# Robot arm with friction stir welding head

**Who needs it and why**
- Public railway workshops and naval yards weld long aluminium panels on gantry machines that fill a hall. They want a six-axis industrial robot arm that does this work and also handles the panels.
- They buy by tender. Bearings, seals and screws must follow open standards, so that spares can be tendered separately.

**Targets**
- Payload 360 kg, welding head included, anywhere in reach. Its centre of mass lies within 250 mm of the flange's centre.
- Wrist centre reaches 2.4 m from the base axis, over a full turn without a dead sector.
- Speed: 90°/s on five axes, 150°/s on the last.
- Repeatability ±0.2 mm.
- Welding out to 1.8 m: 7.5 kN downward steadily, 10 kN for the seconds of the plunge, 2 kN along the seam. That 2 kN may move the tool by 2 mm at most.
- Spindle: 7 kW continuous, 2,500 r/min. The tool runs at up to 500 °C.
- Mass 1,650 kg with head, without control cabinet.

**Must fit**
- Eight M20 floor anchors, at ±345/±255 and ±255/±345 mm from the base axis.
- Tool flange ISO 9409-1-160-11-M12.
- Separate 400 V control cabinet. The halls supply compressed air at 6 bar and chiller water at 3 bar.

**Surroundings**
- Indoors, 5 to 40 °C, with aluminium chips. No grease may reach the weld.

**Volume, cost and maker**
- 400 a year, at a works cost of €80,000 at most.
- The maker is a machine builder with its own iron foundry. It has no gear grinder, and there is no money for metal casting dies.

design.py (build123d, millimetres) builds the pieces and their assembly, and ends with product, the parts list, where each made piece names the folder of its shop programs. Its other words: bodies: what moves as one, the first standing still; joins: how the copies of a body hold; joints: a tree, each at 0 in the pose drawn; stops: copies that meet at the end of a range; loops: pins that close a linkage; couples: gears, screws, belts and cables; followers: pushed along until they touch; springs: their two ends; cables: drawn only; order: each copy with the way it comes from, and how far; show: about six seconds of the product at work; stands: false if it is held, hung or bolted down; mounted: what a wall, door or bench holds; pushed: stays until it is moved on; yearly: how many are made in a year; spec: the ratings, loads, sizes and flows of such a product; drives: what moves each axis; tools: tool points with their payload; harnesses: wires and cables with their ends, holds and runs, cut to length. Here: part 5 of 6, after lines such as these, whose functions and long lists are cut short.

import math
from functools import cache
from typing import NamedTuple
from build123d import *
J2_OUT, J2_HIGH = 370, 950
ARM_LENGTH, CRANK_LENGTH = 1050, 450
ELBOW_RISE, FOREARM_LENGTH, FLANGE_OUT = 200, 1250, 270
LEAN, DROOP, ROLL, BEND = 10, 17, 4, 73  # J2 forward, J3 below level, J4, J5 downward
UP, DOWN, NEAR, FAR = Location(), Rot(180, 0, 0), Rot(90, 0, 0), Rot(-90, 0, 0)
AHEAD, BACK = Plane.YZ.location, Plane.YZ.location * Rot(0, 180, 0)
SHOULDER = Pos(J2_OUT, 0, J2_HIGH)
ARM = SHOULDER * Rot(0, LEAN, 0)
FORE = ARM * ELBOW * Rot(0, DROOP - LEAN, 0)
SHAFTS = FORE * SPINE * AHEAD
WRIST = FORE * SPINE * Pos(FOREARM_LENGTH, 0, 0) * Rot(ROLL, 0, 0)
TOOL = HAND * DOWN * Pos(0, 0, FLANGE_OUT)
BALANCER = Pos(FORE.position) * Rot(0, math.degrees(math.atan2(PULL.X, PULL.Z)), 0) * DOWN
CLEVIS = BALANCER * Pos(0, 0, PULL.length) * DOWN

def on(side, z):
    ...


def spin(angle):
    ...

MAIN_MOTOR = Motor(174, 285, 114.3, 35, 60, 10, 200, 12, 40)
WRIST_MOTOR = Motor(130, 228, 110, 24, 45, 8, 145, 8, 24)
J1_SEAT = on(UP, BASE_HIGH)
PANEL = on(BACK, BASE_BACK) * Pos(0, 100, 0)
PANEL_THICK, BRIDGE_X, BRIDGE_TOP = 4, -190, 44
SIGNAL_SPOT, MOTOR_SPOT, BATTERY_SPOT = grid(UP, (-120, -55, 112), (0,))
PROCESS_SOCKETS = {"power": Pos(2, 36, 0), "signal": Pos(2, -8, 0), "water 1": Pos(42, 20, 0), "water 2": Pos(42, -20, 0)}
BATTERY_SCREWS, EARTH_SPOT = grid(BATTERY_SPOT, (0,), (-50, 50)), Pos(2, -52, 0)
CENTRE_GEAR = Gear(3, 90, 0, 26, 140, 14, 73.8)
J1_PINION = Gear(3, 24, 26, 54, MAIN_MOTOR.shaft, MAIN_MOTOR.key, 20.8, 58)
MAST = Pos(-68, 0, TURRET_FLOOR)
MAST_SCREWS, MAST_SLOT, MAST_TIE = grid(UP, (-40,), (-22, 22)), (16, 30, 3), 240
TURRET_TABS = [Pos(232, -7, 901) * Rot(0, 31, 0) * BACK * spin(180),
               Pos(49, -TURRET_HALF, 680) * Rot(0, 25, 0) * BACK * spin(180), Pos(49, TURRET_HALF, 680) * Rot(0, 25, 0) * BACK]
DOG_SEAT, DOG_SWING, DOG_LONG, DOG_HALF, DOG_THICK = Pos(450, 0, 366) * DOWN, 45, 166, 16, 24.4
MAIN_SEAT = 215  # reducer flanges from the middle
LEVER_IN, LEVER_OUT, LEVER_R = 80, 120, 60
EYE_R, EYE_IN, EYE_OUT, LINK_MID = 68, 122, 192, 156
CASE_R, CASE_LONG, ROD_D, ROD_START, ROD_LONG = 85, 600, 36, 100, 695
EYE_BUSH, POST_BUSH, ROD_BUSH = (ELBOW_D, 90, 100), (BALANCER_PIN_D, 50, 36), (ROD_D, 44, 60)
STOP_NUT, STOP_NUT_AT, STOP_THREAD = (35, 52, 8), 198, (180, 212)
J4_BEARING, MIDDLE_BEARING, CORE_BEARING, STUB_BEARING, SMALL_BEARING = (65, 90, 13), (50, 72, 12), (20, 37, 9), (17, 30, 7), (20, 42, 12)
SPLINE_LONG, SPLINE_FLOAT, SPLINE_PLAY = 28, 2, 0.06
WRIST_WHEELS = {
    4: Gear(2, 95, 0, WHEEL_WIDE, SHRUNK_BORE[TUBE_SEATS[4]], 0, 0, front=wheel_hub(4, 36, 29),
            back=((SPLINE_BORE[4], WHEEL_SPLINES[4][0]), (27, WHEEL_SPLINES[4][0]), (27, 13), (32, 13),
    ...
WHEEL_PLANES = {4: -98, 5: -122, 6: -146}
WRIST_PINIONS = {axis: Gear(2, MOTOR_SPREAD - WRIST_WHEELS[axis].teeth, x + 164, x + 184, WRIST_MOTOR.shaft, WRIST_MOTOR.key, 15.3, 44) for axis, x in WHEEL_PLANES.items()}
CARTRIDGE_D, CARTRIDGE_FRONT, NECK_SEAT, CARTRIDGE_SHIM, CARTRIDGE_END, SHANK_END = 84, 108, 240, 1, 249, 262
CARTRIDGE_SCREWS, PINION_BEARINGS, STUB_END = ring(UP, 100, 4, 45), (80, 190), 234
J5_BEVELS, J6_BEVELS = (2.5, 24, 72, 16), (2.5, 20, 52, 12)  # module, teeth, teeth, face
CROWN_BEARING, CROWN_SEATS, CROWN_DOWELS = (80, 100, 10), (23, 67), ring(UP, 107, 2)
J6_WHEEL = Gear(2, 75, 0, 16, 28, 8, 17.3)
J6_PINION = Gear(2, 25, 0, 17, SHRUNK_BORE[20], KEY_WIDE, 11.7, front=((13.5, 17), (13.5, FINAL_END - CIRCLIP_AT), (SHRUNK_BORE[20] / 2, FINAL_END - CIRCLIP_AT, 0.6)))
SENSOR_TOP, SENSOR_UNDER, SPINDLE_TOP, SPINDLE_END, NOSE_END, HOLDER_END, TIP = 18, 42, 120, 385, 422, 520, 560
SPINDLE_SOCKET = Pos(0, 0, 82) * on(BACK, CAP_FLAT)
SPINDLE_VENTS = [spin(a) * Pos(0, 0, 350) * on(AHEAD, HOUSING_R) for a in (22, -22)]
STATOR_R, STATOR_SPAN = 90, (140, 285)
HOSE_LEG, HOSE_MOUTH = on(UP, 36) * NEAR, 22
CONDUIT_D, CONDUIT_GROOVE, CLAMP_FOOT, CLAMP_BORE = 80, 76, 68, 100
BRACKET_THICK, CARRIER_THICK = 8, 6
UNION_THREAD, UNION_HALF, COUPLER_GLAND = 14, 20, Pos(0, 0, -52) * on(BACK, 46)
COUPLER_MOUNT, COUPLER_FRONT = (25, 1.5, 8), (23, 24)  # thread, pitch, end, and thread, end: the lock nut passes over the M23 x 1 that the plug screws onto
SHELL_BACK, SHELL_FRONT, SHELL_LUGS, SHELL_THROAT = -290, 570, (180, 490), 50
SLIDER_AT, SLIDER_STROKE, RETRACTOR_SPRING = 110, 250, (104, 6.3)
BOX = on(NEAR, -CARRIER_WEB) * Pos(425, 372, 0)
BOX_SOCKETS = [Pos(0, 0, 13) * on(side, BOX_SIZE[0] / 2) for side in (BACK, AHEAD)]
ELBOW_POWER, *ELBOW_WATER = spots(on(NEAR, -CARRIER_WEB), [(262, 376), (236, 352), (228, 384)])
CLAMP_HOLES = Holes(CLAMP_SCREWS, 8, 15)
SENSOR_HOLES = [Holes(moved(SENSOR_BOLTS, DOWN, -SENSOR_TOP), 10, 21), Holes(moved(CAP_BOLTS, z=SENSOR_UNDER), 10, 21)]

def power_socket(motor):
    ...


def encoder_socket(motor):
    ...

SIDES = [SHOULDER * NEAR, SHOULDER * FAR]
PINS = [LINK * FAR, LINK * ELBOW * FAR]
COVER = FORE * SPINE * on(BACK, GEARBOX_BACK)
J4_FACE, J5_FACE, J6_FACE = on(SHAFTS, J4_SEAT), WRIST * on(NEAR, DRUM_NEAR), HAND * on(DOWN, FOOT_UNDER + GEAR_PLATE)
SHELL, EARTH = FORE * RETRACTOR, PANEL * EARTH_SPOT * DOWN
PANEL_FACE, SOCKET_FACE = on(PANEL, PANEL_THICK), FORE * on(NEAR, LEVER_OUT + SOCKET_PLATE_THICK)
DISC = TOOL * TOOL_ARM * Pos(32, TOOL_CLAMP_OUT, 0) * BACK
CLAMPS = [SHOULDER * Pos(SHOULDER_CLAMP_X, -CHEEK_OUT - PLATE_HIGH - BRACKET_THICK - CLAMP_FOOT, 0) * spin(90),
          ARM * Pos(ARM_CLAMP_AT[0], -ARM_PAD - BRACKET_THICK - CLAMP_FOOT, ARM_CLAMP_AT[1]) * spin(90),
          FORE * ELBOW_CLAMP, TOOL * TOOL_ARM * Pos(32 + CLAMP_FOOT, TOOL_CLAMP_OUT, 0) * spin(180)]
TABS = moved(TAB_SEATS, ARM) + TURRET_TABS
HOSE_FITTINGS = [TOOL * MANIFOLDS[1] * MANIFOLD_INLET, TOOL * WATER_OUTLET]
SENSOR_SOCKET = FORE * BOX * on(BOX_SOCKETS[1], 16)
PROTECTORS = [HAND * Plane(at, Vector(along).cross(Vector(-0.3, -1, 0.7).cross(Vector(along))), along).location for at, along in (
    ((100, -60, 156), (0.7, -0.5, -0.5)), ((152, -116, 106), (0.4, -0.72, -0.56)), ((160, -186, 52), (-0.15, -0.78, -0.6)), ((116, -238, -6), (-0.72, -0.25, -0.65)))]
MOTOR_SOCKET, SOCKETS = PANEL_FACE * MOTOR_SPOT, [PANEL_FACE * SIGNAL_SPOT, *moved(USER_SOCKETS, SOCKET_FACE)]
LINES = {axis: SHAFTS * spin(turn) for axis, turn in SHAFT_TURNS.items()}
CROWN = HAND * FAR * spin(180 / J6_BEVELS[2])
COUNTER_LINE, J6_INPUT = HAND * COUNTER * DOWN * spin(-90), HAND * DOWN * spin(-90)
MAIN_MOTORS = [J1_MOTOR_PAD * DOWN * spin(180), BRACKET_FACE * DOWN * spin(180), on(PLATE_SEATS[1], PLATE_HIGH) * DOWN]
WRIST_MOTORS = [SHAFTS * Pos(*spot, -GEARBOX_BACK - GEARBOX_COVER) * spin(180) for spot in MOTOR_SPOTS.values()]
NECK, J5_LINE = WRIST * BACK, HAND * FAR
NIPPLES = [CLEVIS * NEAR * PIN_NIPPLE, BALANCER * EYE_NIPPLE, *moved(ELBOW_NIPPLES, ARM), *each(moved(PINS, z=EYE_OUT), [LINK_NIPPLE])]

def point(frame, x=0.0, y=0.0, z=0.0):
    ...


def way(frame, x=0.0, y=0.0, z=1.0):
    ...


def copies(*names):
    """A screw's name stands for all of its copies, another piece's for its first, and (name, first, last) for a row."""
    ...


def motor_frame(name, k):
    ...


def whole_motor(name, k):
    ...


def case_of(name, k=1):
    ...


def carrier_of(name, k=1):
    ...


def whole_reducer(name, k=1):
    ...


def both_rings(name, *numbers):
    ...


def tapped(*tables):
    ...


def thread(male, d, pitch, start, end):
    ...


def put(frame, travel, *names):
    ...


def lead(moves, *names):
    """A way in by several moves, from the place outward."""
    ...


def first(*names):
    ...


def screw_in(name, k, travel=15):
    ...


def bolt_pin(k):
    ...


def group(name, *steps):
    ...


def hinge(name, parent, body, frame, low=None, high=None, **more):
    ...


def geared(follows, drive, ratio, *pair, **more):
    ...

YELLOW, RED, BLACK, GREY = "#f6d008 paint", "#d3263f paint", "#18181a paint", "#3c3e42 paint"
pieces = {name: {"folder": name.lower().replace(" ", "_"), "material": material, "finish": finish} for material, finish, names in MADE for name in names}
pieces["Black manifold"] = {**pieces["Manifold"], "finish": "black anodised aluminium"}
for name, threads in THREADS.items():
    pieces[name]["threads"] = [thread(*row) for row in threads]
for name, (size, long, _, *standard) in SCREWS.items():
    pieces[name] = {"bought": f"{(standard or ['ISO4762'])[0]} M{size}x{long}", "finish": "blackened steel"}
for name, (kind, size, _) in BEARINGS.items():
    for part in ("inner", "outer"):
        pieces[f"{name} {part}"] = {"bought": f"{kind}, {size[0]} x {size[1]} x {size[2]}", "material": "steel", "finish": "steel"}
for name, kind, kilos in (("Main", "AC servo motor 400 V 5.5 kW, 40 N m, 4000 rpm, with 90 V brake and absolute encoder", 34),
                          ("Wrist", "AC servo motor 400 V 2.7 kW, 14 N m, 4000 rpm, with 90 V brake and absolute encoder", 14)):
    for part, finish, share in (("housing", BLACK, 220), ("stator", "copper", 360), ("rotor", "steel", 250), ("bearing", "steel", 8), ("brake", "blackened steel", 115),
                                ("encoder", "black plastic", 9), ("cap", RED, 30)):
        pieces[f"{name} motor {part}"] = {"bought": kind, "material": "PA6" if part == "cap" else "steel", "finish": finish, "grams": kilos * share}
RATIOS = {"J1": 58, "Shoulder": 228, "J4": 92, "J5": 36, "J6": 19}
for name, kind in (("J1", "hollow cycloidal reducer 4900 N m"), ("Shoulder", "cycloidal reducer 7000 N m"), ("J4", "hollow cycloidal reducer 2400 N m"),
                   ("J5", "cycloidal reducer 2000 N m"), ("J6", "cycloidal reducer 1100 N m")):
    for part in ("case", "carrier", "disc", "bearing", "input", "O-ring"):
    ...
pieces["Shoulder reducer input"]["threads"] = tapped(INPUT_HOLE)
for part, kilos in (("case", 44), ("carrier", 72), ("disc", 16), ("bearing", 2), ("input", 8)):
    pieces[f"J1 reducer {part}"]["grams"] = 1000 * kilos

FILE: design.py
for name, kind, material, finish, more in (
        *((name, f"lapped bevel gear set, module {pair[0]}, {pair[1]} and {pair[2]} teeth, case-hardened, to drawing", "steel", "steel", more) for name, pair, more in (
            ("J5 bevel pinion", J5_BEVELS, {"threads": [thread(True, 50, 1.5, SHANK_END, CARTRIDGE_END - 1)]}), ("J5 bevel wheel", J5_BEVELS, {}),
            ("J6 bevel pinion", J6_BEVELS, {"threads": [thread(True, 17, 1, STUB_END - SPLINE_LONG - 2, PINION_BEARINGS[1] + STUB_BEARING[2] - 1)]}),
            ("J6 bevel wheel", J6_BEVELS, {}), ("Counter bevel pinion", J6_BEVELS, {}))),
        ("Key", "parallel key DIN 6885-3 6 x 4 x 14, 42CrMo4", "steel", "steel", {}),
        ("Cover shim", "shim rings DIN 988 20 x 28, picked to about 4 to set the end play", "steel", "steel", {}),
        ("Bevel shim", "shim rings DIN 988 20 x 28, picked to about 2.5 to set the backlash", "steel", "steel", {}),
        ("Link shim", "shim rings DIN 988 52 x 65, picked to about 1 to bring both pins' shoulders into one plane", "steel", "steel", {}),
        ("Crown shim", "shim rings 80 x 88, picked to about 2 to set the backlash", "steel", "steel", {}),
        ("Wheel shim", "laminated shim 140 x 152, peeled to about 2 to set the backlash", "steel", "steel", {}),
        ("Cartridge shim", "laminated shim 84 x 93, peeled to about 1 to set the pinion's depth", "steel", "steel", {}),
        ("Circlip", "circlip DIN 472 42 x 1.75", "spring steel", "blackened steel", {"flexible": True}),
        ("Dog screw", "shoulder screw ISO 7379 20 x 25, M16", "steel", "blackened steel", {"threads": [thread(True, 16, 2, 0, -22)]}),
        ("Grease nipple", "grease nipple DIN 71412 A M6", "steel", "zinc steel", {"threads": [thread(True, 6, 1, 0, -5)]}),
        ("Stop nut", "lock nut KM7, M35 x 1.5", "steel", "steel", {"threads": [thread(False, STOP_NUT[0], 1.5, 0, STOP_NUT[2])]}),
        ("Pinion nut", "self-locking nut GUK, M50 x 1.5", "steel", "steel", {"threads": [thread(False, 50, 1.5, 0, 11)]}),
        ("Stub nut", "lock nut KM3, M17 x 1", "steel", "steel", {"threads": [thread(False, 17, 1, 0, 5)]}),
        ("Link nut", "lock nut KM10, M50 x 1.5", "steel", "steel", {"threads": [thread(False, 50, 1.5, 0, 11)]}),
        ("Elbow nut", "lock nut KM14, M70 x 2", "steel", "steel", {"threads": [thread(False, 70, 2, 0, 12)]}),
        ("J5 nut", "lock nut KM13, M65 x 2", "steel", "blackened steel", {"threads": [thread(False, 65, 2, 0, 12)]}),
        ("Spindle nut", "lock nut KM12, M60 x 2", "steel", "steel", {"threads": [thread(False, 60, 2, 0, 11)]}),
        ("Link seal", "shaft seal 90 x 110 x 7.5", "rubber NBR", "black rubber", {}),
        ("Elbow seal", "shaft seal 75 x 100 x 10", "rubber NBR", "black rubber", {}),
        ("J1 seal", "shaft seal 105 x 130 x 12", "rubber NBR", "black rubber", {}),
        ("J4 seal", "shaft seal 62 x 85 x 10", "rubber FKM", "black rubber", {}),
        ("Hand seal", "shaft seal 160 x 190 x 8", "rubber NBR", "black rubber", {}),
        ("Lid O-ring", "O-ring 168 x 2.5", "rubber FKM", "black rubber", {}),
        ("Jacket O-ring", "O-ring 190 x 3", "rubber FKM", "black rubber", {}),
        ("Foot O-ring", "O-ring 188 x 3", "rubber FKM", "black rubber", {}),
        ("Port O-ring", "O-ring 7 x 2", "rubber FKM", "black rubber", {}),
        ("Nose seal", "shaft seal 80 x 100 x 10 with dust lip", "rubber FKM", "black rubber", {}),
        *((name, "graphite-plugged bronze bush {} x {} x {}, H7 once pressed in".format(*size), "phosphor bronze", "bronze", {})
          for name, size in (("Eye bush", EYE_BUSH), ("Rod bush", ROD_BUSH), ("Post bush", POST_BUSH))),
        ("Guide bush", "oiled sintered bronze bush ISO 2795 20 x 26 x 15", "sintered bronze", "bronze", {}),
        ("Spindle stator", "frameless spindle motor 400 V 8 kW, 55 N m, 3000 rpm", "steel", "copper", {"grams": 16000}),
        ("Spindle rotor", "frameless spindle motor 400 V 8 kW, 55 N m, 3000 rpm", "steel", "steel", {"grams": 7000}),
        ("Force sensor", "ring force sensor 20 kN, strain gauge bridge 1000 ohm", "steel", BLACK, {"grams": 7000, "threads": tapped(*SENSOR_HOLES)}),
        ("Motor socket", "heavy-duty bulkhead socket, size 24B, with modules for 500 V 40 A", "aluminium", "#a9aaa6 paint", {"grams": 380}),
        ("Oblong socket", "heavy-duty bulkhead socket, size 10B, 42 signal pins", "aluminium", "#a9aaa6 paint", {"grams": 220}),
        ("Socket cap", "protective cap, size 10B", "PA6", "#c4c7c9 plastic", {"grams": 40}),
        ("Power socket", "M23 power socket 630 V 28 A, M20 thread", "brass", "nickel", {"grams": 70, "threads": [thread(True, 20, 1.5, 0, -8)]}),
        ("Signal socket", "M12 bulkhead socket, 4 pins", "brass", "nickel", {"grams": 20, "threads": [thread(True, 12, 1.5, 0, -8)]}),
        ("Hose fitting", "long push-in swivel elbow for 6 mm hose, M10 with sealant", "brass", "nickel", {"threads": [thread(True, 10, 1.5, 0, -8)]}),
        ("Hose union", "push-in bulkhead union for 6 mm hose, M14 x 1", "brass", "nickel", {"threads": [thread(True, UNION_THREAD, 1, 0, -9)]}),
        ("Power coupler", "angled M23 bulkhead coupler 630 V 28 A, IP67, coupling thread M23 x 1, with cable gland", "brass", "nickel",
         {"grams": 190, "threads": [thread(True, *COUPLER_MOUNT, -CARRIER_THICK)]}),
        ("Coupler nut", "gland lock nut M25 x 1.5", "brass", "nickel", {"threads": [thread(False, *COUPLER_MOUNT[:2], 0, 4)]}),
        ("Breather", "breather plug M10 with membrane", "PA6", "#d3263f plastic", {"threads": [thread(True, 10, 1.5, 0, -8)]}),
        ("Battery box", "battery box 6 V with four D cells and a 0.5 A fuse", "ABS", "black plastic", {"grams": 680}),
        ("Conduit clamp", "hinged conduit clamp NW70 with split insert", "aluminium", "aluminium", {"threads": tapped(CLAMP_HOLES)}),
        *((f"{insert} sleeve", "hinged conduit clamp NW70 with split insert", "PA6", "black plastic", {}) for insert in ("End", "Guide", "Ball")),
        ("Outlet sleeve", "outlet trumpet for conduit NW70", "PA6", "black plastic", {}),
        ("Reducing ring", "split reducing ring, conduit NW70 to NW40", "rubber EPDM", "black rubber", {}),
        ("Sensor plug", "M12 plug, 4 pins", "PA6", "#d8d8d4 plastic", {}),
        ("Spindle plug", "angled M23 power plug 630 V 28 A", "brass", "nickel", {"grams": 140}),
        ("Hose clip", "bolt clip 92 to 97", "stainless steel 304", "stainless steel", {}),
        ("Earth lock washer", "serrated lock washer DIN 6798 A 6.4", "steel", "zinc steel", {}),
        ("Board spacer", "spacer 3.2 x 6 x 3", "PA6", "white plastic", {})):
    pieces[name] = {"bought": kind, "material": material, "finish": finish, **more}
pieces["Test plug"].update(material="stainless steel 316", finish="stainless steel")
pieces["Dowel"] = {"bought": "ISO2338 10x30"}
pieces["Small dowel"] = {"bought": "ISO2338 8x20"}
pieces["Wave washer"] = {"bought": "DIN137 M20"}
pieces["Earth nut"] = {"bought": "ISO4032 M6"}

bodies = {
    "base": copies("Base"),
    "turret": copies("Turret", *carrier_of("J1"), "J1 carrier bolt", ("Dowel", 4), "Cable tube", "Cable mast", "Mast screw", "Post bush", *(part for k in (1, 2, 3) for part in motor_frame("Main", k)),
                     "Main motor bolt", *carrier_of("Shoulder", 1), *carrier_of("Shoulder", 2), ("Motor plate", 1, 2), "Shoulder carrier bolt", "Cheek bolt", ("Grease plug", 1, 10),
                     ("Cable guard", 1, 3), "Guard screw", "Guard tip screw", ("Cable tab", 3, 5), ("Tab screw", 5, 10), "Dog screw", "Wave washer",
                     "Shoulder bracket", "Shoulder bracket screw", "Conduit clamp", "End sleeve", "Reducing ring", ("Clamp screw", 1, 2)),
    "stop dog": copies("Stop dog"),
    "lower arm": copies("Lower arm", *case_of("Shoulder", 1), ("Shoulder case bolt", 1, 20), ("Cable tab", 1, 2), ("Tab screw", 1, 4), "Leg bearing outer", ("Elbow bearing outer", 1, 2), ("Elbow seal", 1, 2),
                        ("Elbow cap", 1, 2), "Elbow cap screw", ("Grease nipple", 3, 4), "Arm bracket", "Arm bracket screw", ("Conduit clamp", 2), "Guide sleeve", ("Clamp screw", 3, 4)),
    "crank": copies("Crank", *case_of("Shoulder", 2), ("Shoulder case bolt", 21, 40), "Leg bearing inner",
                    "Link pin", "Pin plate", ("Pin bolt", 1, 6), "Link shim", ("Link bearing inner", 1, 2), "Link nut"),
    "link": copies("Link", ("Link bearing outer", 1, 4), ("Link seal", 1, 2), ("Link cap", 1, 2), "Link cap screw", ("Grease nipple", 5, 6)),
    "balancer": copies("Balancer case", "Balancer head", "Eye bush", ("Eye spacer", 1, 2), ("Grease nipple", 2), "Rod bush", "Outer spring", "Inner spring"),
    "balancer rod": copies("Balancer rod", "Balancer piston", "Stop nut", "Clevis", "Balancer pin", "Keeper screw", "Grease nipple"),
    "forearm": copies("Forearm", "Pad screw", "Elbow shaft", ("Elbow bearing inner", 1, 2), ("Elbow nut", 1, 2), "J4 seal plate", "J4 seal", ("Grease plug", 16),
                      ("Link pin", 2), ("Pin plate", 2), ("Pin bolt", 7, 12), ("Link shim", 2), ("Link bearing inner", 3, 4), ("Link nut", 2), "Socket plate", "Socket plate screw",
                      ("Oblong socket", 2, 3), ("Socket cap", 1, 2), ("Socket screw", 9, 16), "Gearbox cover", "Gearbox screw", ("Small dowel", 1, 2), ("Grease plug", 11, 12), "Wrist motor bolt",
                      *(part for k in (1, 2, 3) for part in motor_frame("Wrist", k)), "Tube bearing outer", "Shaft bearing outer", *case_of("J4"), "J4 case bolt",
                      "Carrier bracket", "Carrier screw", ("Conduit clamp", 3), ("End sleeve", 2), ("Clamp screw", 5, 6), "Lower shell", "Upper shell", "Retractor spring", "Outlet sleeve",
                      "Shell foot screw", "Shell screw", "Amplifier box", "Amplifier board", "Amplifier lid", ("Board spacer", 1, 4), "Box screw", "Board screw", "Lid screw",
                      ("Signal socket", 2, 3), "Power coupler", "Coupler nut", ("Hose union", 3, 4), "Sensor plug"),
    "wrist": copies("Wrist housing", *carrier_of("J4"), "J4 carrier bolt", ("Dowel", 5), "Pinion cartridge", "Cartridge shim", "Cartridge screw", ("Middle bearing outer", 2, 3),
                    *case_of("J5"), "J5 case bolt", "J5 cover", "J5 cover bolt", ("Grease plug", 13, 15), ("Grease plug", 17), "Support bearing outer", "Hand seal"),
    "hand": copies("J6 housing", *carrier_of("J5"), "J5 shaft", "J5 carrier bolt", "J5 hub", "J5 nut", "Hub screw", ("Dowel", 2, 3), "Support bearing inner", ("Crown bearing inner", 1, 2),
                   "J6 sleeve", ("Crown shim", 1, 2), ("Shaft bearing outer", 2, 3), "Circlip", "Gear plate", "Gear plate screw", ("Small dowel", 3, 4), *case_of("J6"), "J6 case bolt",
                   ("Grease plug", 18, 19)),
    "head": copies("Tool flange", *carrier_of("J6"), "J6 carrier bolt", "Dowel", ("Grease plug", 20), "Adapter", "Flange bolt", "Force sensor", "Sensor bolt", "Spindle cap", "Spindle housing", "Nose cap", "Spindle stator",
                   ("Thrust bearing outer", 1, 2), "Top bearing outer", "Nose seal", "Manifold", "Black manifold", "Manifold screw", ("Hose fitting", 1, 2), ("Breather", 1, 2), ("Power socket", 2),
                   "Spindle cap bolt", "Spindle bolt", "Nose screw", "Arm block", "Arm block screw", "Tool arm", "Clamp disc", ("Set screw", 2, 3), ("Conduit clamp", 4), "Ball sleeve", "Hose clip", ("Clamp screw", 7, 8),
                   "Spindle plug", "Spindle lid", "Lid O-ring", ("Port O-ring", 1, 4), "Stator screw", "Cooling jacket", "Jacket O-ring", "Foot O-ring", "Test plug",
                   "Bearing retainer", "Retainer screw", "Bearing liner"),
    "spindle": copies("Spindle shaft", "Spindle rotor", ("Thrust bearing inner", 1, 2), "Top bearing inner", "Spindle nut", "Tool holder", "Holder set screw", "Stirring tool", ("Set screw", 1)),
    "slider": copies("Slider"),
    "J1 input": copies("J1 reducer input", "Centre gear", "J1 seal"),
    "J1 rotor": copies("Main motor rotor", "J1 pinion", ("Pinion screw", 1)),
    "J2 rotor": copies(("Main motor rotor", 2), ("Shoulder reducer input", 1), ("Input screw", 1)),
    "J3 rotor": copies(("Main motor rotor", 3), ("Shoulder reducer input", 2), ("Input screw", 2)),
    **{f"J{axis} rotor": copies(("Wrist motor rotor", axis - 3), f"J{axis} pinion", ("Pinion screw", axis - 2)) for axis in (4, 5, 6)},
    "J4 line": copies("J4 tube", "J4 wheel", "Tube bearing inner", "Middle bearing outer", "J4 reducer input", "Guide bearing outer"),
    "J5 line": copies("J5 tube", "J5 wheel", "Middle bearing inner", "Core bearing outer", "Guide bearing inner", "Guide bush"),
    "J6 line": copies("J6 shaft", "J6 wheel", "Key", "Shaft bearing inner", "Core bearing inner", "Cover shim"),
    "J5 bevel": copies("J5 bevel pinion", "Pinion nut", ("Middle bearing inner", 2, 3), ("Core bearing outer", 2), "Stub bearing outer"),
    "J6 bevel": copies("J6 bevel pinion", "Stub nut", "Bevel shim", ("Core bearing inner", 2), "Stub bearing inner"),
    "J5 input": copies("J5 reducer input", "J5 bevel wheel", "Wheel shim"),
    "J6 crown": copies("J6 bevel wheel", "Crown bearing outer", ("Small dowel", 5, 6)),
    "J6 far crown": copies(("J6 bevel wheel", 2), ("Crown bearing outer", 2)),
    "J6 counter": copies("Countershaft", ("Key", 2, 3), "Counter bevel pinion", "Final pinion", ("Shaft bearing inner", 2, 3), ("Bevel shim", 2)),
    "J6 input": copies("J6 reducer input", "Final gear")}

# What is pressed or shrunk into or onto each piece. Keys, dowels and outer rings are close push fits, and a shoulder or circlip takes each ring's thrust
PRESSED = {
    "Turret-1": ["Cable tube", "Post bush"], "J1 reducer input-1": ["Centre gear", "J1 seal"], "J1 reducer carrier-1": [("Dowel", 4)], "J4 reducer carrier-1": [("Dowel", 5)],
    "Lower arm-1": ["Leg bearing outer", ("Elbow bearing outer", 1, 2), ("Elbow seal", 1, 2)], "Crank-1": ["Leg bearing inner", "Link pin"],
    "Link-1": [("Link bearing outer", 1, 4), ("Link seal", 1, 2)], "Link pin-1": [("Link bearing inner", 1, 2)], "Link pin-2": [("Link bearing inner", 3, 4)],
    "Balancer case-1": ["Eye bush"], "Balancer head-1": ["Rod bush"],
    "Forearm-1": ["Elbow shaft", ("Link pin", 2), "Tube bearing outer", ("Small dowel", 1, 2), "J4 seal plate"], "J4 seal plate-1": ["J4 seal"],
    "J4 reducer input-1": ["Guide bearing outer"], "J5 tube-1": ["Guide bearing inner", "Guide bush"], "Elbow shaft-1": [("Elbow bearing inner", 1, 2)], "Gearbox cover-1": ["Shaft bearing outer"],
    "J4 wheel-1": ["J4 tube", "Tube bearing inner", "Middle bearing outer"], "J5 wheel-1": ["J5 tube", "Middle bearing inner", "Core bearing outer"],
    "J6 shaft-1": ["J6 wheel", "Key", "Shaft bearing inner", "Core bearing inner"], "Pinion cartridge-1": [("Middle bearing outer", 2, 3)],
    "J5 bevel pinion-1": [("Middle bearing inner", 2, 3), ("Core bearing outer", 2), "Stub bearing outer"], "J6 bevel pinion-1": [("Core bearing inner", 2), "Stub bearing inner"],
    "Wrist housing-1": ["Support bearing outer", "Hand seal"], "J5 reducer input-1": ["J5 bevel wheel"], "J5 shaft-1": ["J5 hub", ("Crown bearing inner", 1, 2)],
    "J6 bevel wheel-1": ["Crown bearing outer", ("Small dowel", 5, 6)], "J6 bevel wheel-2": [("Crown bearing outer", 2)],
    "J6 housing-1": ["Support bearing inner", ("Shaft bearing outer", 2, 3), ("Dowel", 2, 3), ("Small dowel", 3, 4)],
    "Countershaft-1": [("Key", 2, 3), "Counter bevel pinion", "Final pinion", ("Shaft bearing inner", 2, 3)], "J6 reducer input-1": ["Final gear"], "Tool flange-1": ["Dowel"],
    "Nose cap-1": [("Thrust bearing outer", 1, 2)], "Bearing retainer-1": ["Nose seal"], "Spindle cap-1": ["Bearing liner"], "Cooling jacket-1": ["Spindle stator"],
    "Spindle shaft-1": ["Spindle rotor", ("Thrust bearing inner", 1, 2), "Top bearing inner"], "Oblong socket-2": [("Socket cap", 1)], "Oblong socket-3": [("Socket cap", 2)],
    "Signal socket-3": ["Sensor plug"], "Power socket-2": ["Spindle plug"]}  # these two are held by their coupling nuts
SLEEVES = [("End sleeve", 1), "Guide sleeve", ("End sleeve", 2), "Ball sleeve"]
joins = [[copy, host, "press"] for host, names in PRESSED.items() for copy in copies(*names)]
joins += [["Hose clip-1", "Ball sleeve-1", "clamp"], ["Reducing ring-1", "End sleeve-1", "clamp"]]

joints = [
    hinge("J1", "base", "turret", J1_SEAT, -185, 185),
    hinge("stop dog", "turret", "stop dog", on(DOG_SEAT, DOG_THICK / 2), -DOG_SWING, DOG_SWING, holds_by=["Wave washer-1", "Stop dog-1"]),
    hinge("J2", "turret", "lower arm", SHOULDER * on(FAR, -MAIN_SEAT), -75 - LEAN, 76 - LEAN),
    hinge("J3", "lower arm", "forearm", FORE * FAR, -68 - DROOP + LEAN, 62 - DROOP + LEAN),
    hinge("crank", "turret", "crank", SHOULDER * on(FAR, MAIN_SEAT)),
    hinge("link pivot", "crank", "link", on(PINS[0], LINK_MID)),
    hinge("balancer swing", "forearm", "balancer", FORE * FAR),
    {"name": "balancer stroke", "type": "slide", "on": "balancer", "moves": "balancer rod", "at": point(BALANCER, z=CASE_LONG), "axis": way(BALANCER)},
    hinge("J4", "forearm", "wrist", J4_FACE, -360 - ROLL, 360 - ROLL),
    hinge("J5", "wrist", "hand", WRIST * FAR, -125 - BEND, 125 - BEND),
    hinge("J6", "hand", "head", J6_FACE, -360, 360),
    hinge("spindle", "head", "spindle", on(TOOL, SPINDLE_END)),
    {"name": "retraction", "type": "slide", "on": "forearm", "moves": "slider", "at": point(SHELL, SLIDER_AT), "axis": way(SHAFTS), "range": [0, SLIDER_STROKE]},
    hinge("J1 input", "turret", "J1 input", J1_SEAT),
    *(hinge(f"J{axis} rotor", "turret", f"J{axis} rotor", at) for axis, at in zip((1, 2, 3), MAIN_MOTORS)),
    *(hinge(f"J{axis} rotor", "forearm", f"J{axis} rotor", at) for axis, at in zip((4, 5, 6), WRIST_MOTORS)),
    *(hinge(f"J{axis} line", "forearm", f"J{axis} line", on(SHAFTS, x)) for axis, x in WHEEL_PLANES.items()),
    *(hinge(f"J{axis} bevel", "wrist", f"J{axis} bevel", on(NECK, CARTRIDGE_FRONT)) for axis in (5, 6)),
    hinge("J5 input", "wrist", "J5 input", J5_FACE),
    hinge("J6 crown", "wrist", "J6 crown", on(CROWN, CROWN_SEATS[0])),
    hinge("J6 far crown", "hand", "J6 far crown", on(CROWN, CROWN_SEATS[1])),
    hinge("J6 counter", "hand", "J6 counter", on(COUNTER_LINE, 110)),
    hinge("J6 input", "hand", "J6 input", J6_FACE)]

# While a wrist axis runs through its range, the controller holds the other five
AXES = [f"J{axis}" for axis in range(1, 7)]
for joint in joints:
    if joint["name"] in AXES[3:]:
        joint["after"] = {name: 0 for name in AXES if name != joint["name"]}

couples = [
    geared("J1 input", "J1", RATIOS["J1"], "J1 reducer input", "J1 reducer carrier", unit=True),
    geared("J1 rotor", "J1 input", CENTRE_GEAR.teeth / J1_PINION.teeth, "J1 pinion", "Centre gear"),
    geared("J2 rotor", "J2", RATIOS["Shoulder"], ("Shoulder reducer input", 1), ("Shoulder reducer case", 1), unit=True),
    geared("J3 rotor", "crank", -RATIOS["Shoulder"], ("Shoulder reducer input", 2), ("Shoulder reducer case", 2), unit=True),
    geared("J4 line", "J4", RATIOS["J4"], "J4 reducer input", "J4 reducer carrier", unit=True),
    geared("J5 input", "J5", -RATIOS["J5"], "J5 reducer input", "J5 reducer carrier", unit=True),
    geared("J5 bevel", "J5 input", -J5_BEVELS[2] / J5_BEVELS[1], "J5 bevel pinion", "J5 bevel wheel"),
    geared("J6 input", "J6", RATIOS["J6"], "J6 reducer input", "J6 reducer carrier", unit=True),
    geared("J6 counter", "J6 input", -J6_WHEEL.teeth / J6_PINION.teeth, "Final pinion", "Final gear"),
    geared("J6 far crown", "J6 counter", J6_BEVELS[1] / J6_BEVELS[2], ("J6 bevel wheel", 2), "Counter bevel pinion"),
    geared("J6 bevel", "J6 crown", -J6_BEVELS[2] / J6_BEVELS[1], "J6 bevel pinion", "J6 bevel wheel"),
    *(geared(f"J{axis} rotor", f"J{axis} line", -WRIST_WHEELS[axis].teeth / WRIST_PINIONS[axis].teeth, f"J{axis} pinion", f"J{axis} wheel") for axis in (4, 5, 6))]

COUPLED = {"J3": {"with": "J2"}, "J5": {"with": "J4"}, "J6": {"with": "J5"}}  # J6's motor turns with J4 too

FRONT, REAR, J5_NEAR, J5_FAR, UNDER, OVER = SHAFTS, COVER, WRIST * NEAR, WRIST * FAR, TOOL, TOOL * DOWN
order = [
    first("Base"), group("J1 gearing", first(*whole_reducer("J1")), put(DOWN, 40, "J1 seal"), put(UP, 60, "Centre gear", ("Dowel", 4))), put(UP, 200, "@J1 gearing"), put(UP, 150, "J1 case bolt"),
    put(UP, 30, "Stop post"), put(UP, 60, "Stop bolt"), group("turret", first("Turret"), put(DOWN, 40, "Stop dog"), put(DOWN, 20, "Wave washer"), put(DOWN, 60, "Dog screw")),
    put(UP, 100, "@turret"), put(UP, 100, "J1 carrier bolt", ("Grease plug", 9, 10)), put(UP, 220, "Cable tube"), put(NEAR, 60, "Post bush"),
    group("J1 drive", first(*whole_motor("Main", 1)), put(DOWN, 70, "J1 pinion"), screw_in("Pinion screw", 1)), put(UP, 120, "@J1 drive"), put(UP, 60, ("Main motor bolt", 1, 4)),
    put(UP, 50, "Cable mast"), put(UP, 30, "Mast screw"),
    *(step for k, at in enumerate(TURRET_TABS, 3) for step in (put(at, 30, ("Cable tab", k)), put(at, 30, ("Tab screw", 2 * k - 1, 2 * k)))),
    put(CLEVIS, 100, "Clevis"), put(NEAR, 100, "Balancer pin"), put(NEAR, 30, "Keeper screw", "Grease nipple"),
    group("crank", first("Crank"), put(FAR, 70, "Link pin"), put(NEAR, 40, *both_rings("Leg bearing"))),
    group("arm", first("Lower arm"), put(FAR, 60, "@crank")), put(Rot(0, 75, 0), 600, "@arm"), *bolt_pin(1), put(ARM * BACK, 30, ("Cable tab", 1, 2)), put(ARM * BACK, 30, ("Tab screw", 1, 4)),
    *(step for k, side in enumerate(SIDES, 1) for step in (
        put(side, 150, *case_of("Shoulder", k), *carrier_of("Shoulder", k)), put(side, 120, ("Shoulder case bolt", 20 * k - 19, 20 * k)), put(side, 80, ("Motor plate", k)),
        put(side, 80, ("Cheek bolt", 12 * k - 11, 12 * k), ("Shoulder carrier bolt", 20 * k - 19, 20 * k), ("Grease plug", 4 * k - 3, 4 * k)),
        group(f"J{k + 1} drive", first(*whole_motor("Main", k + 1)), put(side * DOWN, 70, ("Shoulder reducer input", k)), screw_in("Input screw", k)),
        put(side, 150, f"@J{k + 1} drive"), put(side, 60, ("Main motor bolt", 4 * k + 1, 4 * k + 4)))),
    group("balancer",  # closed in a press; the stop nut then holds it at its fitted length
          first("Balancer rod"), put(CLEVIS, 50, "Balancer piston"), put(BALANCER, 800, "Inner spring"), put(BALANCER, 800, "Outer spring"),
          group("rod guide", first("Balancer head"), put(CLEVIS, 80, "Rod bush")), put(BALANCER, 400, "@rod guide"),
          put(CLEVIS, 600, "Balancer case"), put(BALANCER, 260, "Stop nut"), put(NEAR, 100, "Eye bush"),
          put(FAR, 40, ("Eye spacer", 1)), put(NEAR, 40, ("Eye spacer", 2)), put(NIPPLES[1], 15, ("Grease nipple", 2))),
    put(CLEVIS, 950, "@balancer"),
    group("forearm", first("Forearm"), put(FAR, 70, ("Link pin", 2)), *bolt_pin(2), put(NEAR, 30, "Pad screw")), put(FORE, 300, "@forearm"), put(NEAR, 480, "Elbow shaft"),
    *(step for k, side in enumerate(SIDES, 1) for step in (
        put(side, 100, ("Elbow seal", k)), put(side, 100, *both_rings("Elbow bearing", k)), put(side, 40, ("Elbow nut", k)), put(side, 30, ("Elbow cap", k)),
        put(side, 30, ("Elbow cap screw", 4 * k - 3, 4 * k)), put(ARM * BACK, 15, ("Grease nipple", k + 2)))),
    group("link", first("Link"), put(NEAR, 50, *both_rings("Link bearing", 1, 3)), put(NEAR, 30, ("Link seal", 1, 2)), put(FAR, 50, *both_rings("Link bearing", 2, 4))),
    put(FAR, 80, ("Link shim", 1, 2)), put(FAR, 120, "@link"), put(FAR, 30, ("Link nut", 1, 2)), put(FAR, 30, ("Link cap", 1, 2)), put(FAR, 30, "Link cap screw", ("Grease nipple", 5, 6)),
    group("seal plate", first("J4 seal plate"), put(FRONT, 20, "J4 seal")), put(FRONT, 60, "@seal plate"), screw_in("Grease plug", 16),
    put(FRONT, 60, *whole_reducer("J4")), put(FRONT, 120, "J4 case bolt", ("Dowel", 5)),
    group("J4 line", first("J4 wheel"), put(FRONT, 30, *both_rings("Tube bearing")), put(FRONT, 50, "J4 tube")), put(REAR, 1100, "@J4 line"),
    group("J5 line", first("J5 wheel"), put(FRONT, 30, *both_rings("Middle bearing")), put(FRONT, 50, "J5 tube")), put(REAR, 1200, "@J5 line"),
    put(FRONT, 70, *both_rings("Guide bearing")),
    group("J6 line", first("J6 shaft"), put(REAR, 60, *both_rings("Core bearing")), put(LINES[6] * AHEAD, 20, "Key"), put(REAR, 50, "J6 wheel"), put(REAR, 30, "Cover shim"),
          put(REAR, 30, *both_rings("Shaft bearing"))), put(REAR, 1250, "@J6 line"), put(FRONT, 60, "Guide bush"),
    put(REAR, 20, ("Small dowel", 1, 2)), put(REAR, 40, "Gearbox cover"), put(REAR, 50, "Gearbox screw"), put(FRONT, 20, ("Grease plug", 11, 12)),
    *(step for k in (1, 2, 3) for step in (
        group(f"J{k + 3} drive", first(*whole_motor("Wrist", k)), put(FRONT, 60, f"J{k + 3} pinion"), screw_in("Pinion screw", k + 1)),
        put(REAR, 130, f"@J{k + 3} drive"), put(REAR, 50, ("Wrist motor bolt", 4 * k - 3, 4 * k)))),
    group("wrist",  # built and set on the bench; it slides home on two guide studs, while the J5 and then the J6 motor is inched into mesh
          first("Wrist housing"),
          group("cartridge", first("Pinion cartridge"), put(FRONT, 20, *both_rings("Middle bearing", 2)), put(FRONT, 180, "J5 bevel pinion"), put(REAR, 40, *both_rings("Middle bearing", 3)),
                put(REAR, 20, "Pinion nut"), put(FRONT, 30, *both_rings("Core bearing", 2)), put(FRONT, 20, "Bevel shim"), put(FRONT, 180, "J6 bevel pinion"),
                put(REAR, 90, *both_rings("Stub bearing")), put(REAR, 80, "Stub nut"), put(FRONT, 200, "Cartridge shim")),
          put(REAR, 240, "@cartridge"), put(REAR, 60, "Cartridge screw"),
          group("J5 gearing", first(*whole_reducer("J5")), put(J5_FAR, 40, "Wheel shim"), put(J5_FAR, 40, "J5 bevel wheel"), put(J5_FAR, 60, "J5 shaft"), put(J5_FAR, 60, "J5 carrier bolt")),
          put(J5_NEAR, 280, "@J5 gearing"), put(J5_NEAR, 40, "J5 case bolt"), put(J5_NEAR, 70, "J5 cover"), put(J5_NEAR, 90, "J5 cover bolt", ("Grease plug", 15)),
          *(screw_in("Grease plug", k, 20) for k in (13, 14, 17)),
          group("crowns", first("J6 bevel wheel"), put(J5_NEAR, 20, *both_rings("Crown bearing", 1)), put(J5_FAR, 30, "J6 sleeve", ("Small dowel", 5, 6)),
                put(J5_FAR, 30, ("J6 bevel wheel", 2)), put(J5_FAR, 20, *both_rings("Crown bearing", 2))),
          put(J5_FAR, 150, ("Crown shim", 1)), put(J5_FAR, 150, "@crowns"), put(J5_FAR, 100, ("Crown shim", 2)), put(J5_FAR, 130, *both_rings("Support bearing")), put(J5_FAR, 110, "Hand seal"),
          group("countershaft", first("Countershaft"), put(OVER, 60, *both_rings("Shaft bearing", 2)), put(OVER, 50, ("Bevel shim", 2)), put(UNDER, 50, *both_rings("Shaft bearing", 3)),
                put(COUNTER_LINE * AHEAD, 20, ("Key", 2, 3))),
          group("hand", first("J6 housing"), put(UNDER, 150, "@countershaft"), put(UNDER, 40, "Circlip"), put(UNDER, 30, "Final pinion"), put(OVER, 50, "Counter bevel pinion"),
                screw_in("Grease plug", 18), screw_in("Grease plug", 19)),
          put(J5_FAR, 300, "@hand"), put(J5_FAR, 90, "J5 hub"), put(J5_FAR, 40, "Hub screw", ("Dowel", 2, 3), "J5 nut"),
          put(UNDER, 20, ("Small dowel", 3, 4)), put(UNDER, 30, "Gear plate"), put(UNDER, 30, "Gear plate screw"),
          group("J6 gearing", first(*whole_reducer("J6")), put(OVER, 30, "Final gear")), put(UNDER, 60, "@J6 gearing"), put(UNDER, 90, "J6 case bolt"),
          put(UNDER, 30, "Tool flange"), put(UNDER, 60, "J6 carrier bolt", "Dowel", ("Grease plug", 20))),
    put(FRONT, 100, "@wrist"), lead([(FRONT, 62), (WRIST, 150)], ("J4 carrier bolt", 1, 12)), lead([(FRONT, 62), (WRIST * DOWN, 150)], ("J4 carrier bolt", 13, 24)),
    group("sensor", first("Force sensor"), put(OVER, 20, "Adapter"), put(OVER, 50, "Sensor bolt")), put(UNDER, 50, "@sensor"), put(UNDER, 70, "Flange bolt"),
    group("retainer", first("Bearing retainer"), put(OVER, 30, "Nose seal")),
    group("spindle shaft", first("Spindle shaft"), put(OVER, 300, *both_rings("Thrust bearing", 1)), put(OVER, 300, *both_rings("Thrust bearing", 2)), put(OVER, 260, "Spindle nut"),
          put(OVER, 320, "Nose cap"), put(UNDER, 50, "@retainer"), put(UNDER, 40, "Retainer screw"), put(OVER, 200, "Spindle rotor"), put(OVER, 40, *both_rings("Top bearing"))),
    group("stator", first("Cooling jacket"), put(OVER, 180, "Spindle stator"), put(OVER, 20, "Jacket O-ring"), put(UNDER, 40, "Foot O-ring")),
    group("spindle cap", first("Spindle cap"), put(OVER, 100, "Bearing liner")),
    group("spindle", first("Spindle housing"), put(OVER, 210, "@stator"), screw_in("Stator screw", 1, 40), screw_in("Stator screw", 2, 40),
          put(UNDER, 300, "@spindle shaft"), put(UNDER, 40, "Nose screw"), put(OVER, 20, ("Port O-ring", 3, 4)), put(OVER, 40, "@spindle cap"), put(OVER, 100, "Spindle bolt"),
          *(put(TOOL * at, 20, ("Breather", k)) for k, at in enumerate(SPINDLE_VENTS, 1)), put(TOOL * BACK, 20, ("Power socket", 2)), put(OVER, 30, "Lid O-ring"), put(OVER, 30, "Spindle lid")),
    put(UNDER, 40, "@spindle"), put(UNDER, 50, "Spindle cap bolt"), put(TOOL * AHEAD, 30, ("Port O-ring", 1, 2)), put(TOOL * AHEAD, 30, "Manifold", "Black manifold"),
    put(TOOL * AHEAD, 60, "Manifold screw"), screw_in("Test plug", 1), *(put(at, 20, ("Hose fitting", k)) for k, at in enumerate(HOSE_FITTINGS, 1)),
    put(UNDER, 70, "Tool holder"), put(UNDER, 60, "Stirring tool"), put(TOOL * AHEAD, 40, "Holder set screw", ("Set screw", 1)),
    put(OVER, 10, "Arm block"), put(OVER, 80, "Arm block screw"), put(TOOL * FAR, 80, "Tool arm"), put(OVER, 20, ("Set screw", 2)),
    put(NEAR, 4, "Socket plate"), put(NEAR, 30, "Socket plate screw", ("Oblong socket", 2, 3)), put(NEAR, 30, ("Socket screw", 9, 16)), put(NEAR, 30, ("Socket cap", 1, 2)),
    put(NEAR, 30, ("Cable guard", 1, 2)), put(NEAR, 30, ("Guard screw", 1, 4), ("Guard tip screw", 1, 2)), put(FAR, 30, ("Cable guard", 3)), put(FAR, 30, ("Guard screw", 5, 6), ("Guard tip screw", 3)),
    *(group(f"clamp {k}", first(bracket), put(at * BACK, 30, ("Conduit clamp", k), lining), put(at * AHEAD, 30, ("Clamp screw", 2 * k - 1, 2 * k)))
      for k, (bracket, at, lining) in enumerate(zip(("Shoulder bracket", "Arm bracket", "Carrier bracket", "Clamp disc"), CLAMPS, SLEEVES), 1)),
    put(NEAR, 40, "@clamp 1"), put(NEAR, 25, "Shoulder bracket screw"), put(DOWN, 70, "Reducing ring"), put(NEAR, 40, "@clamp 2"), put(NEAR, 40, "Arm bracket screw"),
    put(FORE, 60, "@clamp 3"), put(FORE, 140, "Carrier screw"), put(TOOL * FAR, 200, "@clamp 4"), put(DISC, 20, ("Set screw", 3)), put(UNDER, 50, "Hose clip"),
    put(NEAR, 30, "Amplifier box"), put(NEAR, 50, "Box screw", ("Board spacer", 1, 4)), put(NEAR, 50, "Amplifier board"), put(NEAR, 50, "Board screw"),
    put(REAR, 15, ("Signal socket", 2)), put(FRONT, 15, ("Signal socket", 3)), put(FAR, 40, "Power coupler"), put(NEAR, 30, "Coupler nut", ("Hose union", 3, 4)),
    put(FRONT, 20, "Sensor plug"), put(TOOL * BACK, 20, "Spindle plug"),
    put(FORE, 40, "Lower shell"), put(FORE, 90, "Shell foot screw"), put(FORE, 90, "Slider", "Outlet sleeve"), put(FORE, 90, "Retractor spring"),
    put(FORE, 90, "Upper shell"), put(FORE, 40, "Shell screw"), put(NEAR, 30, "Amplifier lid"), put(NEAR, 20, "Lid screw"),
    # The harnesses are laid and tied through the base's open back; the panel closes it last
    group("panel", first("Connector panel"), put(PANEL, 70, "Motor socket", "Oblong socket", "Power socket", "Signal socket", ("Hose union", 1, 2), "Battery box"),
          put(PANEL, 20, ("Socket screw", 1, 8), "Battery screw"), put(AHEAD, 20, "Earth lock washer"), put(AHEAD, 20, "Earth screw"), put(PANEL, 20, "Earth nut")),
    put(PANEL, 80, "@panel"), put(PANEL, 20, ("Earth lock washer", 2, 7)), put(PANEL, 30, "Panel screw")]

# Supplies, all fused in the controller's cabinet and led through the base's panel; its emergency stop cuts the amplifiers and lets the brakes close:
#   six servo amplifiers, 400 V: J1 18 A, J2 and J3 24 A, J4 to J6 9 A (2.5 times that for seconds), each on three cores to its motor's plug, with the earth
#   brake supply, 90 V: 0.4 A for J1 to J3, 0.3 A for J4 to J6, on two more cores to the same plugs
#   encoder supply, 5 V 0.15 A each, and the serial pair, on each encoder cable
#   backup battery in the panel, 6 V, spliced to all six encoders behind the signal socket: it keeps their count of turns with the cabinet's cable off
#   spindle inverter, 400 V 15 A, with the thermistor's input, on the orange cable
#   24 V 0.02 A for the force amplifier, which feeds the sensor's bridge with 5 V and returns 0.5 to 4.5 V to the controller's analogue input
#   24 V 1 A and three signals to each of the two capped sockets at the elbow, for the user's tools
#   water with inhibitor from the cell's chiller, 3 bar, 1.5 l/min: one hose to the spindle's jacket and one back
def end(copy, by, frame, leaves=None, **more):
    return {"on": copy, "by": by, "at": point(frame), "out": way(frame), **({"exit": way(leaves)} if leaves else {}), **more}


def tie(copy, frame):
    return {"tie": copy, "at": point(frame), "along": way(frame)}


def grip(copy, frame):
    return {"by": copy, "at": point(frame), "along": way(frame)}


def fork(frame):
    return {"at": point(frame), "along": way(frame)}


def led(frame, *points):
    return [point(frame, *p) for p in points]


def sleeved(*via):
    return {"via": list(via), "cover": "sleeve"}


def to_plug(*via):
    return sleeved(*via) if via[-1].startswith("M") else list(via)


def cable(kind, start, finish, nets, colours, amps, first_pin=1, **more):
    return {"kind": kind, "from": start, "to": finish, **more,
            "cores": [[net, str(first_pin + k), str(k + 1), colour, load] for k, (net, colour, load) in enumerate(zip(nets, colours, amps))]}


POWER_COLOURS = ("brown", "black", "grey", "green-yellow", "white 0.75 mm2", "blue 0.75 mm2")
SIGNAL_COLOURS = ("brown", "blue", "white", "black", "grey")
SERVOS = [*(("Main", k, MAIN_MOTOR, at, "M40", leaves) for k, (at, leaves) in enumerate(zip(MAIN_MOTORS, (UP, BACK, BACK)), 1)),
          *(("Wrist", k, WRIST_MOTOR, at, "M23", leaves) for k, (at, leaves) in enumerate(zip(WRIST_MOTORS, (NEAR, NEAR, REAR)), 1))]
servo_ends, servo_wires, servo_cables = {}, [], []
for axis, (size, k, motor, at, plug, leaves) in enumerate(SERVOS, 1):
    section, load, brake = {1: (6, 18, 0.4), 2: (10, 24, 0.4), 3: (10, 24, 0.4)}.get(axis, (2.5, 9, 0.3))
    servo_ends[f"M{axis}"] = end(f"{size} motor housing-{k}", plug, at * power_socket(motor), leaves, keyed=f"label J{axis}M")
    servo_ends[f"E{axis}"] = end(f"{size} motor cap-{k}", "M12 5", at * encoder_socket(motor), leaves, keyed=f"label J{axis}P")
    # Power goes as single fine-stranded cores in a sleeve, which bear J1's twist
    cores = [*((f"J{axis}{phase}", section, load) for phase in "UVW"), ("PE", section, 0), *((f"J{axis}BK{pole}", 0.75, brake) for pole in "+-")]
    servo_wires += [[net, f"RM.{6 * axis - 6 + pin}", f"M{axis}.{pin}", f"{mm2} mm2 flex 600 V {colour.split()[0]}", amps]
                    for pin, ((net, mm2, amps), colour) in enumerate(zip(cores, POWER_COLOURS), 1)]
    servo_cables.append(cable("5x0.25 screened robot cable", "RP", f"E{axis}", ["+5V", "0V", f"J{axis}RD+", f"J{axis}RD-", "+6V"], SIGNAL_COLOURS, (0.15, 0.15, 0.01, 0.01, 0.01), 5 * axis - 4))

# Each tail of a splice shares a twin crimp contact with the encoder cable's core
battery_wires = []
for pole, (net, pin, colour) in enumerate((("+6V", 5, "red"), ("0V", 2, "black")), 1):
    battery_wires += [[net, f"{net} splice.1", to, f"AWG24 {colour}", 0.01] for to in (f"battery.{pole}", *(f"RP.{5 * k + pin}" for k in range(len(SERVOS))))]

robot_harness = {
    "name": "Robot cable", "after": "Lid screw-1",
    "ends": {"RM": end("Motor socket-1", "heavy-duty 37", on(MOTOR_SOCKET, -10) * DOWN, row=[0, 0, 1], amps=40, keyed="coding pins"),
             "RP": end("Oblong socket-1", "heavy-duty 42", on(SOCKETS[0], -10) * DOWN, row=[0, 0, 1], amps=10, keyed="coding pins"),
             "battery": end("Battery box-1", "lead", PANEL_FACE * on(BATTERY_SPOT, -56) * DOWN),
             **{f"{net} splice": {"by": "splice", "at": [BRIDGE_X - 90, y, BRIDGE_TOP + 20], "along": [1, 0, 0]} for net, y in (("+6V", -22), ("0V", -32))},
             "earth": end("Earth screw-1", "ring M6", PANEL * EARTH_SPOT * BACK, row=[1, 0, 0]), **servo_ends,
             **{f"user {k}": end(f"Oblong socket-{k + 1}", "ferrule", on(SOCKETS[k], -10) * DOWN, row=way(FORE), pitch=4) for k in (1, 2)}},
    "holds": {"bridge": tie("Base-1", Pos(BRIDGE_X, 8, BRIDGE_TOP + 20) * AHEAD), "mast": tie("Cable mast-1", MAST * Pos(20, 26, MAST_TIE)),
              "near": tie("Cable tab-4", TABS[3] * Pos(-32, 0, 13) * BACK), "far": tie("Cable tab-5", TABS[4] * Pos(-32, 0, 13) * BACK),
              "post": tie("Cable tab-3", TABS[2] * Pos(-32, 0, 17) * NEAR),
              "arm 1": tie("Cable tab-1", TABS[0] * Pos(-32, 0, -14) * FAR), "arm 2": tie("Cable tab-2", TABS[1] * Pos(-40, 0, -14) * FAR),
              "elbow": tie("Socket plate-1", FORE * Pos(-275, 14 - LEVER_OUT, 56) * BACK), "wrist motors": fork(FORE * Pos(-440, -215, 200))},
    "runs": [sleeved("RM", 245, "bridge"), sleeved("RP", 265, "bridge"), ["battery", 380, "bridge"], ["earth", 400, "bridge"], ["+6V splice", 115, "bridge"], ["0V splice", 120, "bridge"],
             sleeved("bridge", 740, [-60, 12, 120], [-8, 16, 250], [-12, 20, 400], "mast"),
             sleeved("mast", 470, [-40, -10, 760], [-10, -130, 810], "M1"), ["mast", 470, [-36, 0, 770], [0, -110, 850], "E1"],
             sleeved("mast", 470, [-70, -40, 750], [-30, -190, 715], "near"), sleeved("mast", 410, [-40, 90, 750], [15, 220, 705], "far"),
             *(to_plug(hold, long, [90, s * 470, 700], [220, s * 570, 770], f"{plug}{axis}") for hold, s, axis in (("near", -1, 2), ("far", 1, 3)) for plug, long in (("M", 490), ("E", 570))),
             {"via": ["mast", 430, [0, 10, 760], [130, -30, 820], "post", 460, [310, -100, 1040], "arm 1", 480, *led(ARM, (-30, -120, 565)), "arm 2", 730, *led(ARM, (-100, -118, 850), (-150, -106, 1030)), "elbow",
                      335, *led(FORE, (-400, -92, 75)), "wrist motors"], "cover": "sleeve"},
             ["elbow", 220, *led(FORE, (-390, -50, 30)), "user 1"], ["elbow", 225, *led(FORE, (-345, -40, 30)), "user 2"],
             *(to_plug("wrist motors", long, *led(FORE, *way_round), plug) for plug, long, *way_round in (
                 ("M4", 230, (-410, -260, 290)), ("E4", 220, (-430, -240, 280)), ("M5", 400, (-400, -200, 400)), ("E5", 370, (-430, -190, 380)),
                 ("M6", 545, (-470, -150, 300), (-490, 0, 330), (-470, 115, 345)), ("E6", 480, (-470, -160, 280), (-490, 0, 290), (-490, 110, 290))))],
    "wires": [*battery_wires, ["PE", "RM.37", "earth.1", "10 mm2 flex green-yellow"], *servo_wires],
    "cables": servo_cables + [cable("5x0.25 screened robot cable", "RP", f"user {k}", [f"U{k}{net}" for net in ("+24V", "GND", "A", "B", "C")], SIGNAL_COLOURS, (1, 1, 0.1, 0.1, 0.1), 28 + 5 * k)
                              for k in (1, 2)]}

SPINDLE_NETS, SPINDLE_AMPS = ["SU", "SV", "SW", "PE", "PTC1", "PTC2"], (15, 15, 15, 0, 0.01, 0.01)
LINE_NETS, BRIDGE_NETS = ["+24V", "GND", "FORCE", "GND"], ["+5V", "GND", "SIG+", "SIG-"]
dress_pack = {
    "name": "Dress pack", "after": "Lid screw-1",
    "ends": {**{name: end(copy, by, on(PANEL_FACE * PROCESS_SOCKETS[name], -tail) * DOWN) for name, copy, by, tail in (
                 ("power", "Power socket-1", "ferrule", 8), ("signal", "Signal socket-1", "ferrule", 8),
                 ("water 1", "Hose union-1", "fitting", UNION_HALF), ("water 2", "Hose union-2", "fitting", UNION_HALF))},
             "elbow power": end("Power coupler-1", "M23", FORE * on(ELBOW_POWER, COUPLER_FRONT[1]), REAR), "amplifier": end("Signal socket-2", "M12 4", FORE * BOX * on(BOX_SOCKETS[0], 16), NEAR),
             **{f"elbow water {k}": end(f"Hose union-{k + 2}", "fitting", FORE * on(at, UNION_HALF)) for k, at in enumerate(ELBOW_WATER, 1)}},
    "holds": {"base": tie("Base-1", Pos(BRIDGE_X - 30, -22, BRIDGE_TOP - 8) * AHEAD), "mast": tie("Cable mast-1", MAST * Pos(12, -26, MAST_TIE)),
              "sleeve": fork(Pos(20, -270, 900) * spin(25) * NEAR),
              **{f"clamp {k}": grip(copies(lining)[0], at) for k, (lining, at) in enumerate(zip(SLEEVES[:3], CLAMPS), 1)}},
    "runs": [sleeved("power", 330, "base"), *([name, 330, "base"] for name in ("signal", "water 1", "water 2")),
             {"via": ["base", 790, [-50, -26, 100], [4, -22, 250], [-4, -22, 400], "mast", 440, [-50, -70, 820], "sleeve"], "cover": "sleeve"},
             {"via": ["sleeve", 900, *led(SHOULDER, (-302, -400, -139), (-215, -410, -216), (-97, -410, -242), (34, -410, -220), (145, -410, -170)), "clamp 1"], "cover": "brown conduit 40"},
             {"via": ["clamp 1", 1230, *led(SHOULDER, (126, -400, 165), (-10, -395, 190), (-160, -370, 253), (-296, -260, 376), (-258, -246, 517), (-146, -255, 622)), "clamp 2",
                      915, *led(FORE, (-181, -260, -24), (-205, -258, 141), (-140, -226, 300), (-20, -165, 368)), "clamp 3"], "cover": "conduit 60"},  # 80 outside, as NW70
             {"via": ["clamp 3", 121, "elbow power"], "cover": "orange sleeve"},
             *(["clamp 3", long, name] for name, long in (("amplifier", 215), ("elbow water 1", 140), ("elbow water 2", 130)))],
    # Like the servos' power, the spindle's goes as single fine-stranded cores, which bear J1's twist
    "wires": [[net, f"power.{pin}", f"elbow power.{pin}", f"{4 if pin < 5 else 0.75} mm2 flex 600 V {colour.split()[0]}", load]
              for pin, (net, colour, load) in enumerate(zip(SPINDLE_NETS, POWER_COLOURS, SPINDLE_AMPS), 1)],
    "cables": [cable("4x0.25 screened robot cable", "signal", "amplifier", LINE_NETS, SIGNAL_COLOURS, (0.02, 0.02, 0.01, 0.01)),
               *({"kind": "white PU hose 6x4", "d": 6, "from": f"water {k}", "to": f"elbow water {k}"} for k in (1, 2))]}

pigtails = [{"name": name, "after": "Signal socket-3",
             "ends": {"board": {"board": "Amplifier board-1", "ref": f"J{k}", "keyed": "each reaches only its own header"}, "socket": end(f"Signal socket-{k + 1}", "lead", FORE * BOX * on(at, -8) * DOWN)},
             "runs": [["socket", 36, "board"]],
             "wires": [[net, f"socket.{pin}", f"board.{pin}", f"AWG26 {colour}", 0.02] for pin, (net, colour) in enumerate(zip(nets, SIGNAL_COLOURS), 1)]}
            for k, (name, at, nets) in enumerate(zip(("Amplifier line", "Amplifier input"), BOX_SOCKETS, (LINE_NETS, BRIDGE_NETS)), 1)]

spindle_leads = {
    "name": "Spindle leads", "after": "Power socket-2",
    "ends": {"winding": end("Spindle stator-1", "lead", TOOL * Pos(-70, 0, STATOR_SPAN[0]) * DOWN, pitch=2), "socket": end("Power socket-2", "solder", TOOL * on(SPINDLE_SOCKET, -8) * DOWN, pitch=2)},
    "runs": [["winding", 90, *led(TOOL, (-68, 0, 100)), "socket"]],
    "wires": [[net, f"winding.{pin}", f"socket.{pin}", f"{2.5 if pin < 5 else 0.25} mm2 PTFE {colour.split()[0]}", load]
              for pin, (net, colour, load) in enumerate(zip(SPINDLE_NETS, POWER_COLOURS, SPINDLE_AMPS), 1)]}


def along(body, frame, *rows):
    return [[body, point(frame, *at), way(frame, *heading)] for at, heading in rows]


def leaving(body, frame, z, sense=1):
    return [body, point(frame, z=z), way(frame, z=sense)]


# From the elbow's sockets to the head runs a bought, ready-made hose package: spindle power, the sensor's lead and two water hoses.
# With it fitted, the controller keeps J4 and J6 within about half a turn each way. It is drawn, and not laid as a harness
INTO_SLIDER = along("forearm", FORE, ((110, -24, 368), (-1, 0, 0.1)), ((-110, -24, 470), (-0.5, 0, 1))) + along("slider", SHELL, ((SLIDER_AT + 10, 0, 0), (1, 0, -0.1)))
CONDUIT_TIE = SHELL * Pos(905, -10, -50) * Rot(0, 11, 0) * AHEAD
HOSE_TIES = [TOOL * Pos(at) * spin(-30) * Rot(0, slope, 0) * spin(90) for at, slope in (((94, 150, -86), 40), ((118, 126, 10), 6))]
wrist_package = [
    {"d": CONDUIT_D, "finish": "black plastic", "through": [
        *along("slider", SHELL, ((SLIDER_AT, 0, 0), (1, 0, 0))), *along("forearm", SHELL, ((SHELL_FRONT + 40, 0, 0), (1, 0, 0))), leaving("forearm", CONDUIT_TIE, 0),
        *(leaving("hand", at, 0) for at in PROTECTORS), *along("head", CLAMPS[3], ((-4, 0, -84), (0.25, 0, 1)), ((0, 0, 90), (0, 0, 1)))]},
    # Its protector rings with their wear clips
    *({"d": d, "finish": "black plastic", "through": [leaving("hand", at, z) for z in (-half, half)]} for at in PROTECTORS for d, half in ((100, 26), (118, 15))),
    *({"d": 22, "finish": "#d3263f plastic", "through": [leaving("hand", at * Pos(52, 0, 0) * FAR, z) for z in (-15, 15)]} for at in PROTECTORS),
    {"d": 12.5, "finish": "orange rubber", "through": [leaving("forearm", FORE * ELBOW_POWER * COUPLER_GLAND, -10), *INTO_SLIDER]},
    *({"d": 6, "finish": "#d9d6c2 plastic", "through": [
        leaving("forearm", FORE * at, -UNION_HALF, -1), *along("forearm", FORE * at, ((-26, 0, -UNION_HALF - 16), (-1, 0, -0.1))), *INTO_SLIDER]} for at in ELBOW_WATER),
    {"d": 5.3, "finish": "black rubber", "through": [leaving("forearm", SENSOR_SOCKET, 40), *along("forearm", FORE, ((540, -14, 366), (-1, 0, 0))), *INTO_SLIDER]},
    {"d": 12.5, "finish": "orange rubber", "through": [
        *along("head", CLAMPS[3], ((14, 0, 88), (0, 0, 1))), *along("head", TOOL, ((-115, 125, 222), (-0.4, -1, 0))), leaving("head", TOOL * on(SPINDLE_SOCKET, 54) * FAR, 46, -1)]},
    {"d": 5.3, "finish": "black rubber", "through": [
        *along("head", CLAMPS[3], ((0, -16, 88), (0, 0, 1))), *along("head", TOOL, ((-100, 205, 190), (-1, -0.6, 0)), ((-142, 150, 80), (0, -0.3, -1))), leaving("head", TOOL * spin(135) * Pos(0, 0, 30) * AHEAD, 151, -1)]},
    *({"d": 6, "finish": "#d9d6c2 plastic", "through": [
        *along("head", CLAMPS[3], ((-16, k, 88), (0, 0, 1))), *along("head", TOOL, ((-20, 200 + k, 205), (1, -0.4, 0)), ((22, 182 + k, 40), (0.1, 0, -1)), ((52, 170 + k, -104), (1, -0.4, 0))),
        *(leaving("head", tied * Pos(k, 0, 0), 0) for tied in HOSE_TIES), leaving("head", at * HOSE_LEG, HOSE_MOUTH, -1)]} for k, at in zip((-3, 3), HOSE_FITTINGS)),
    # Cable ties round the conduit and the hoses
    *({"d": d, "finish": "white plastic", "through": [leaving(body, at, z) for z in (-2.4, 2.4)]}
      for body, d, places in (("forearm", CONDUIT_D + 3, [CONDUIT_TIE]), ("head", 15, HOSE_TIES)) for at in places)]


def over(x, y, z):
    """The axes' values that stand the tool upright with its tip at x, y, z."""
    out, up, forearm = math.hypot(x, y) - J2_OUT, z + FLANGE_OUT + TIP - J2_HIGH, math.hypot(FOREARM_LENGTH, ELBOW_RISE)
    span, swing = math.hypot(out, up), math.degrees(math.atan2(y, x))
    lean = math.degrees(math.atan2(out, up) - math.acos((ARM_LENGTH ** 2 + span ** 2 - forearm ** 2) / (2 * ARM_LENGTH * span)))
    droop = math.degrees(math.acos((forearm ** 2 + span ** 2 - ARM_LENGTH ** 2) / (2 * forearm * span)) - math.atan2(up, out) + math.atan2(ELBOW_RISE, FOREARM_LENGTH))
    values = (swing, lean - LEAN, droop - DROOP - lean + LEAN, -ROLL, 90 - droop - BEND, swing)
    return {name: round(value, 2) for name, value in zip(AXES, values)}


SEAM_X, SEAM_Z = 1800, 760
